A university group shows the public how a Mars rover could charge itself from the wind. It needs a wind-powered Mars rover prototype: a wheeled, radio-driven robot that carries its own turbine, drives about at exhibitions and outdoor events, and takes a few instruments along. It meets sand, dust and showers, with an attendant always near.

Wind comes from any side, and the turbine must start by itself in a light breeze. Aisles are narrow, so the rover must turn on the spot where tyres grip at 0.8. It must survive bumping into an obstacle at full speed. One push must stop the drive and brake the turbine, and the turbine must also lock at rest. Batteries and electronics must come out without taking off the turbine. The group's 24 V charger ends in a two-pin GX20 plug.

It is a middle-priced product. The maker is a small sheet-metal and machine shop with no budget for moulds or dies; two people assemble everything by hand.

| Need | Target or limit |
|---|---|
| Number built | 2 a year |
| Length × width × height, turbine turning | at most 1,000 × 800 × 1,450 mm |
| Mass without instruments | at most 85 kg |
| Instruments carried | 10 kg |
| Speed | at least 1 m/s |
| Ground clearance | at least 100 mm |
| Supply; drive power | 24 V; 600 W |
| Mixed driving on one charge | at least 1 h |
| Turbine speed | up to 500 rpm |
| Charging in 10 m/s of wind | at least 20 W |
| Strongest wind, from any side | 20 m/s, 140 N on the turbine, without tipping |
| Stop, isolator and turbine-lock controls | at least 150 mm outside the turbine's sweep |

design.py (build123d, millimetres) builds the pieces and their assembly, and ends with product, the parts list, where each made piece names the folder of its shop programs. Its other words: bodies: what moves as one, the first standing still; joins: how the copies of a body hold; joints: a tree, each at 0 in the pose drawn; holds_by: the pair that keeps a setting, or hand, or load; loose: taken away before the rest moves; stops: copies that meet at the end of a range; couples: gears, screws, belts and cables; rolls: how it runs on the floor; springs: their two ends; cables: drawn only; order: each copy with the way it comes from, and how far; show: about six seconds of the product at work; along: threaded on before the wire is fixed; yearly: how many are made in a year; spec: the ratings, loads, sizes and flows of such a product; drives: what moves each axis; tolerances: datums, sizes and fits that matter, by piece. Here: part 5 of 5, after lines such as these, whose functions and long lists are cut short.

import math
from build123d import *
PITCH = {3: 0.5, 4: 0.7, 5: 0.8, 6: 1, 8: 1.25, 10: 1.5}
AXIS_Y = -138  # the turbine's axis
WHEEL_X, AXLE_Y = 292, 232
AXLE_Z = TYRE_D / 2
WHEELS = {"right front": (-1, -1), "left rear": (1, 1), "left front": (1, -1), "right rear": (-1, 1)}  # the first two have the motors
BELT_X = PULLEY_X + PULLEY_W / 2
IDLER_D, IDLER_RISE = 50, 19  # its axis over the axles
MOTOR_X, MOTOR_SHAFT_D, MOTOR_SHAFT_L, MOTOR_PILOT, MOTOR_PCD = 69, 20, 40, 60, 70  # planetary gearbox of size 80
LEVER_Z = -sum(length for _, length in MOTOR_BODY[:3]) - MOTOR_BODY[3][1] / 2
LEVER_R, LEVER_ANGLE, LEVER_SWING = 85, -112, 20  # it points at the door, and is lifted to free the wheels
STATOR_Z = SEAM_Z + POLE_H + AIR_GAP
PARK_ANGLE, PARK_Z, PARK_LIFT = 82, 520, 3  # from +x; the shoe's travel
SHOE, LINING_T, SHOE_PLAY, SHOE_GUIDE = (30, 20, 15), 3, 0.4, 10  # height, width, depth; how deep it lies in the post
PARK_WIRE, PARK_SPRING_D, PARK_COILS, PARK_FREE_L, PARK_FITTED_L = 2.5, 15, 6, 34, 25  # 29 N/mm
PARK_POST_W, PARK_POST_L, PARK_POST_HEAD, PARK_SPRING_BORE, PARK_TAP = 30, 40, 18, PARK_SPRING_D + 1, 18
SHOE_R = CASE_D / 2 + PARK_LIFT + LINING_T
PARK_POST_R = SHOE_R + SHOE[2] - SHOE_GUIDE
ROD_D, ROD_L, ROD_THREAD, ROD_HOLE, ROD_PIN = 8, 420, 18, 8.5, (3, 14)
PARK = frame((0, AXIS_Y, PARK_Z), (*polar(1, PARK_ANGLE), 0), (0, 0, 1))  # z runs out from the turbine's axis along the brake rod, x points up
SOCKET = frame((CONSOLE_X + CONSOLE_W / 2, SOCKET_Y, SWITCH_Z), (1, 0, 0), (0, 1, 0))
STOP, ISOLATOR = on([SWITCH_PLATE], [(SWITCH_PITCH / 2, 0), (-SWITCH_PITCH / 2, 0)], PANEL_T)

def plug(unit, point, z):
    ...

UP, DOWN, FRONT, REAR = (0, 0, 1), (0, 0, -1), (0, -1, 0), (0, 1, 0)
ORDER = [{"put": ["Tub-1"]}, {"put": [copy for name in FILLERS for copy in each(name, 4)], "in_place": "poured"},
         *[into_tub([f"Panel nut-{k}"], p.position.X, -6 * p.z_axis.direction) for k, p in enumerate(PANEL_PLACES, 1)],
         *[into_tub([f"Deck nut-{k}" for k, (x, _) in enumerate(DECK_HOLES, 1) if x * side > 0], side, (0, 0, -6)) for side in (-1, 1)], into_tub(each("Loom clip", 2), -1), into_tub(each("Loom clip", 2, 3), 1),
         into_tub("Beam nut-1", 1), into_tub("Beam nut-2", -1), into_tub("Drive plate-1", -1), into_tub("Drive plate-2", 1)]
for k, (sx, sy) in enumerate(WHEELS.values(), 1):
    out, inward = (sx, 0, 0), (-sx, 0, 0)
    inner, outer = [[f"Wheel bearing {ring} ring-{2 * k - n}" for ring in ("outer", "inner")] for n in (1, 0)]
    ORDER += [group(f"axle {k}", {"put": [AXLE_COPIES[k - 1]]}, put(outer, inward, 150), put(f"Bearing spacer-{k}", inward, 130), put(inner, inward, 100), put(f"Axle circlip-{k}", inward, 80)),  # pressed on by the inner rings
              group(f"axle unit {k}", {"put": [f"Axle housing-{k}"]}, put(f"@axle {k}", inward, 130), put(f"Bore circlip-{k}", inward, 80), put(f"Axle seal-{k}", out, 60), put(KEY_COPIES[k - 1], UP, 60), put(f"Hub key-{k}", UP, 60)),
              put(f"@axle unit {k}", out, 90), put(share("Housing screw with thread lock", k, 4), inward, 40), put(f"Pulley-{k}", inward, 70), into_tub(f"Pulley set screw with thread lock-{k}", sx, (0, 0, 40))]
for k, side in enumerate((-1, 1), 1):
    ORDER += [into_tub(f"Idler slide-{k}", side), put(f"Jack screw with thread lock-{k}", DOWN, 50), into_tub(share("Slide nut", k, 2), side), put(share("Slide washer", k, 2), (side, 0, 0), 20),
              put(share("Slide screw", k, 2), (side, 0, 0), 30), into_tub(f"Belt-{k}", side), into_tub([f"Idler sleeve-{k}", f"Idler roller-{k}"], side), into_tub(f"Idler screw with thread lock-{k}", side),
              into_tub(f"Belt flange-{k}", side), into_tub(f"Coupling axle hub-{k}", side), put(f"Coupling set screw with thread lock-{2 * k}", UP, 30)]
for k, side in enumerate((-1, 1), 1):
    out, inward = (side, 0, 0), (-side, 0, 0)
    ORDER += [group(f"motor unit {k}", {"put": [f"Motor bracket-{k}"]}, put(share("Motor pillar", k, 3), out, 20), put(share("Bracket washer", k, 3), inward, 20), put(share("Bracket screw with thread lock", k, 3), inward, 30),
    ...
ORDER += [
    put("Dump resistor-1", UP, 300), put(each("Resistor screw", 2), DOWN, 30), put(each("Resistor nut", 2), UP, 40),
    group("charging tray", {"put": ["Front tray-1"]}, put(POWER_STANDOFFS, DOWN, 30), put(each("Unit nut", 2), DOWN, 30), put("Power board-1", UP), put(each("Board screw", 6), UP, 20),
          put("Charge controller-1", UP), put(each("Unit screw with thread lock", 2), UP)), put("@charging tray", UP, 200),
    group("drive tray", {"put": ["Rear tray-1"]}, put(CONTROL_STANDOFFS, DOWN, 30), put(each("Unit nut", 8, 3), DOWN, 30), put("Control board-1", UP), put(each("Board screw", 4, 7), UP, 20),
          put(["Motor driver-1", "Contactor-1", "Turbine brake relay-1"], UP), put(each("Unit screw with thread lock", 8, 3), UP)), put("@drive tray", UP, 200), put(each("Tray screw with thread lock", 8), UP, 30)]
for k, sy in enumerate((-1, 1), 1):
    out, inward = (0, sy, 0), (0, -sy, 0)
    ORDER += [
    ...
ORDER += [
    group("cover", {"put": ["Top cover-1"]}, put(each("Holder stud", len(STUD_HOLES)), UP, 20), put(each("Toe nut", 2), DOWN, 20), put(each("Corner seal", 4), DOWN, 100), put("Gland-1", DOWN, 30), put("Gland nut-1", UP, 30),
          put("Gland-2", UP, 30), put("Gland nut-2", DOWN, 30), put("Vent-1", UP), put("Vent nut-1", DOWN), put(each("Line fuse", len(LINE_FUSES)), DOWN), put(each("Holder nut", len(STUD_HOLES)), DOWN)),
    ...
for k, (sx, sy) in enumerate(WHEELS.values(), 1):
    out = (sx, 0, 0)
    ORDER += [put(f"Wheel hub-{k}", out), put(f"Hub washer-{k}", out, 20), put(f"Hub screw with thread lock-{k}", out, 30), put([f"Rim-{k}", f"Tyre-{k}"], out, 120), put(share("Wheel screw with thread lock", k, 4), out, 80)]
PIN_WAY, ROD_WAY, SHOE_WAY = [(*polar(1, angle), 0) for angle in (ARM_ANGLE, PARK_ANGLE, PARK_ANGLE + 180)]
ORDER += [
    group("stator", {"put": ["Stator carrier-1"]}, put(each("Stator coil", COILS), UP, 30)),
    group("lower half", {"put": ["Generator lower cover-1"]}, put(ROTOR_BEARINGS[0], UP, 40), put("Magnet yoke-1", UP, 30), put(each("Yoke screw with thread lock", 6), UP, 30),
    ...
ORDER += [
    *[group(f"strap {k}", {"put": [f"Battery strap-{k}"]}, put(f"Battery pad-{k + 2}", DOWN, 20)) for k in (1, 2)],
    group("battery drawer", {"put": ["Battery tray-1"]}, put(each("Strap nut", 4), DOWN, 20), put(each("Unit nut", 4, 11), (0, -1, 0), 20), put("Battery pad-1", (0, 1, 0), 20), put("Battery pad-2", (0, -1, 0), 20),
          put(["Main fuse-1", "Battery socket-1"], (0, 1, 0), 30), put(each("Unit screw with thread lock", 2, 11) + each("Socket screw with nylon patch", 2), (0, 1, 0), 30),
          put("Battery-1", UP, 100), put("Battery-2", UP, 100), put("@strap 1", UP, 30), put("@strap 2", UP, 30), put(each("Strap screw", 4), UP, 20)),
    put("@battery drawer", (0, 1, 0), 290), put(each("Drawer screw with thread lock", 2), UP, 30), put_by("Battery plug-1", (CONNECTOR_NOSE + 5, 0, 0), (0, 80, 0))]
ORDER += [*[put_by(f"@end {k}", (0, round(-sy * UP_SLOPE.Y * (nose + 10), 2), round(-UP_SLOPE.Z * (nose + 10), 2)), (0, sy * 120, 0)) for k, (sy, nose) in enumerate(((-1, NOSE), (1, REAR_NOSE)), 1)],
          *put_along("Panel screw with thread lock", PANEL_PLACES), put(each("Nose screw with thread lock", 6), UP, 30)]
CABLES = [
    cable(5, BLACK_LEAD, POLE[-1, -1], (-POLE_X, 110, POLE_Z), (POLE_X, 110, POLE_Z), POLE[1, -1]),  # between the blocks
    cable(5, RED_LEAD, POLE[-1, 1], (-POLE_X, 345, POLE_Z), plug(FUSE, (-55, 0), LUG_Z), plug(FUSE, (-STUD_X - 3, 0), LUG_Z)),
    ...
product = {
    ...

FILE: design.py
    "joints": [
        *[{"name": f"{name} wheel", "type": "hinge", "on": "frame", "moves": f"{name} wheel", "at": [sx * WHEEL_X, sy * AXLE_Y, AXLE_Z], "axis": [1, 0, 0]} for name, (sx, sy) in WHEELS.items()],
        *[{"name": f"{name} idler", "type": "hinge", "on": "frame", "moves": f"{name} idler", "at": [sx * BELT_X, 0, AXLE_Z + IDLER_RISE], "axis": [1, 0, 0]} for name, sx in (("right", -1), ("left", 1))],
        {"name": "rotor", "type": "hinge", "on": "frame", "moves": "rotor", "at": [0, AXIS_Y, STATOR_Z], "axis": [0, 0, -1], "holds_by": "load"},  # the wind turns it
        {"name": "parking brake", "type": "hinge", "on": "frame", "moves": "brake knob", "at": list(plug(PARK, (0, 0), PARK_POST_R + PARK_POST_L)), "axis": list(ROD_WAY), "range": [0, 360 * PARK_LIFT / PITCH[ROD_D]],
         "holds_by": ["Rod collar-1", "Brake post-1"]},
        {"name": "brake shoe", "type": "slide", "on": "frame", "moves": "brake shoe", "at": list(plug(PARK, (0, 0), SHOE_R + SHOE[2])), "axis": list(SHOE_WAY), "range": [0, PARK_LIFT]},
        *[{"name": f"{name} brake release", "type": "hinge", "on": "frame", "moves": f"{name} brake release", "at": [s * (MOTOR_X + LEVER_Z), s * AXLE_Y, AXLE_Z], "axis": [s, 0, 0], "range": [0, LEVER_SWING],
           "holds_by": [f"Brake release lever-{k}", f"Gearmotor-{k}"]} for k, (name, s) in enumerate((("right", -1), ("left", 1)), 1)],
        {"name": "stop button", "type": "slide", "on": "frame", "moves": "stop button", "at": list(STOP.position), "axis": list(FRONT), "range": [0, 5], "holds_by": ["Emergency stop button-1", "Emergency stop body-1"]},
        {"name": "isolator", "type": "hinge", "on": "frame", "moves": "isolator key", "at": list(ISOLATOR.position), "axis": list(REAR), "range": [0, 90], "holds_by": ["Isolator key-1", "Isolator body-1"]},
        {"name": "socket cap", "type": "slide", "on": "frame", "moves": "socket cap", "at": list(SOCKET.position), "axis": [1, 0, 0], "range": [0, 20], "loose": True},
    ],
    "couples": [
        {"follows": "right rear wheel", "drive": "right front wheel", "between": ["Pulley-4", "Pulley-1"], "belt": "Belt-1"},
        {"follows": "left front wheel", "drive": "left rear wheel", "between": ["Pulley-3", "Pulley-2"], "belt": "Belt-2"},
        {"follows": "right idler", "drive": "right front wheel", "between": ["Idler roller-1", "Pulley-1"], "belt": "Belt-1", "crossed": True},
        {"follows": "left idler", "drive": "left rear wheel", "between": ["Idler roller-2", "Pulley-2"], "belt": "Belt-2", "crossed": True},
        {"follows": "brake shoe", "drive": "parking brake", "ratio": PITCH[ROD_D] / 360, "between": ["Brake shoe-1", "Brake rod-1"]},
    ],
    "stops": [{"joint": "brake shoe", "at": 0, "between": ["Brake shoe-1", "Brake post-1"]}, {"joint": "brake shoe", "at": PARK_LIFT, "between": ["Brake lining-1", "Generator upper cover-1"]}],
    "springs": [{"copy": "Brake spring-1", "from": ["brake shoe", list(plug(PARK, (0, 0), SHOE_R + SHOE[2]))], "to": ["frame", list(plug(PARK, (0, 0), SHOE_R + SHOE[2] + PARK_FITTED_L))]}],
    "drives": [{"joint": f"{name} wheel", "by": [f"Gearmotor-{k}", f"Gearmotor shaft-{k}"], "rated": 42, "peak": 70, "speed": 360, "brake": True} for k, name in enumerate(list(WHEELS)[:2], 1)],
    "rolls": {"along": [0, -1, 0], "wheels": [[f"{name} wheel", f"Tyre-{k}"] for k, name in enumerate(WHEELS, 1)]},
    "cables": CABLES,
    "order": ORDER,
    "show": [{"move": {"rotor": 540}, "seconds": 1.5}, {"move": {"roll": 700, "rotor": 1440}, "seconds": 2.5, "steady": True}, {"move": {"roll": 0, "rotor": 2160}, "seconds": 2, "steady": True}],
    "spec": {"grams": 70000, "volts": 24, "watts": 600, "use": "outdoor", "rpm": 500,
             "loads": [{"on": "Middle disc-1", "newtons": 140, "way": way} for way in ([1, 0, 0], [0, -1, 0], [0, 1, 0])]},  # a wind of 20 m/s, from the side, from behind and from ahead
}
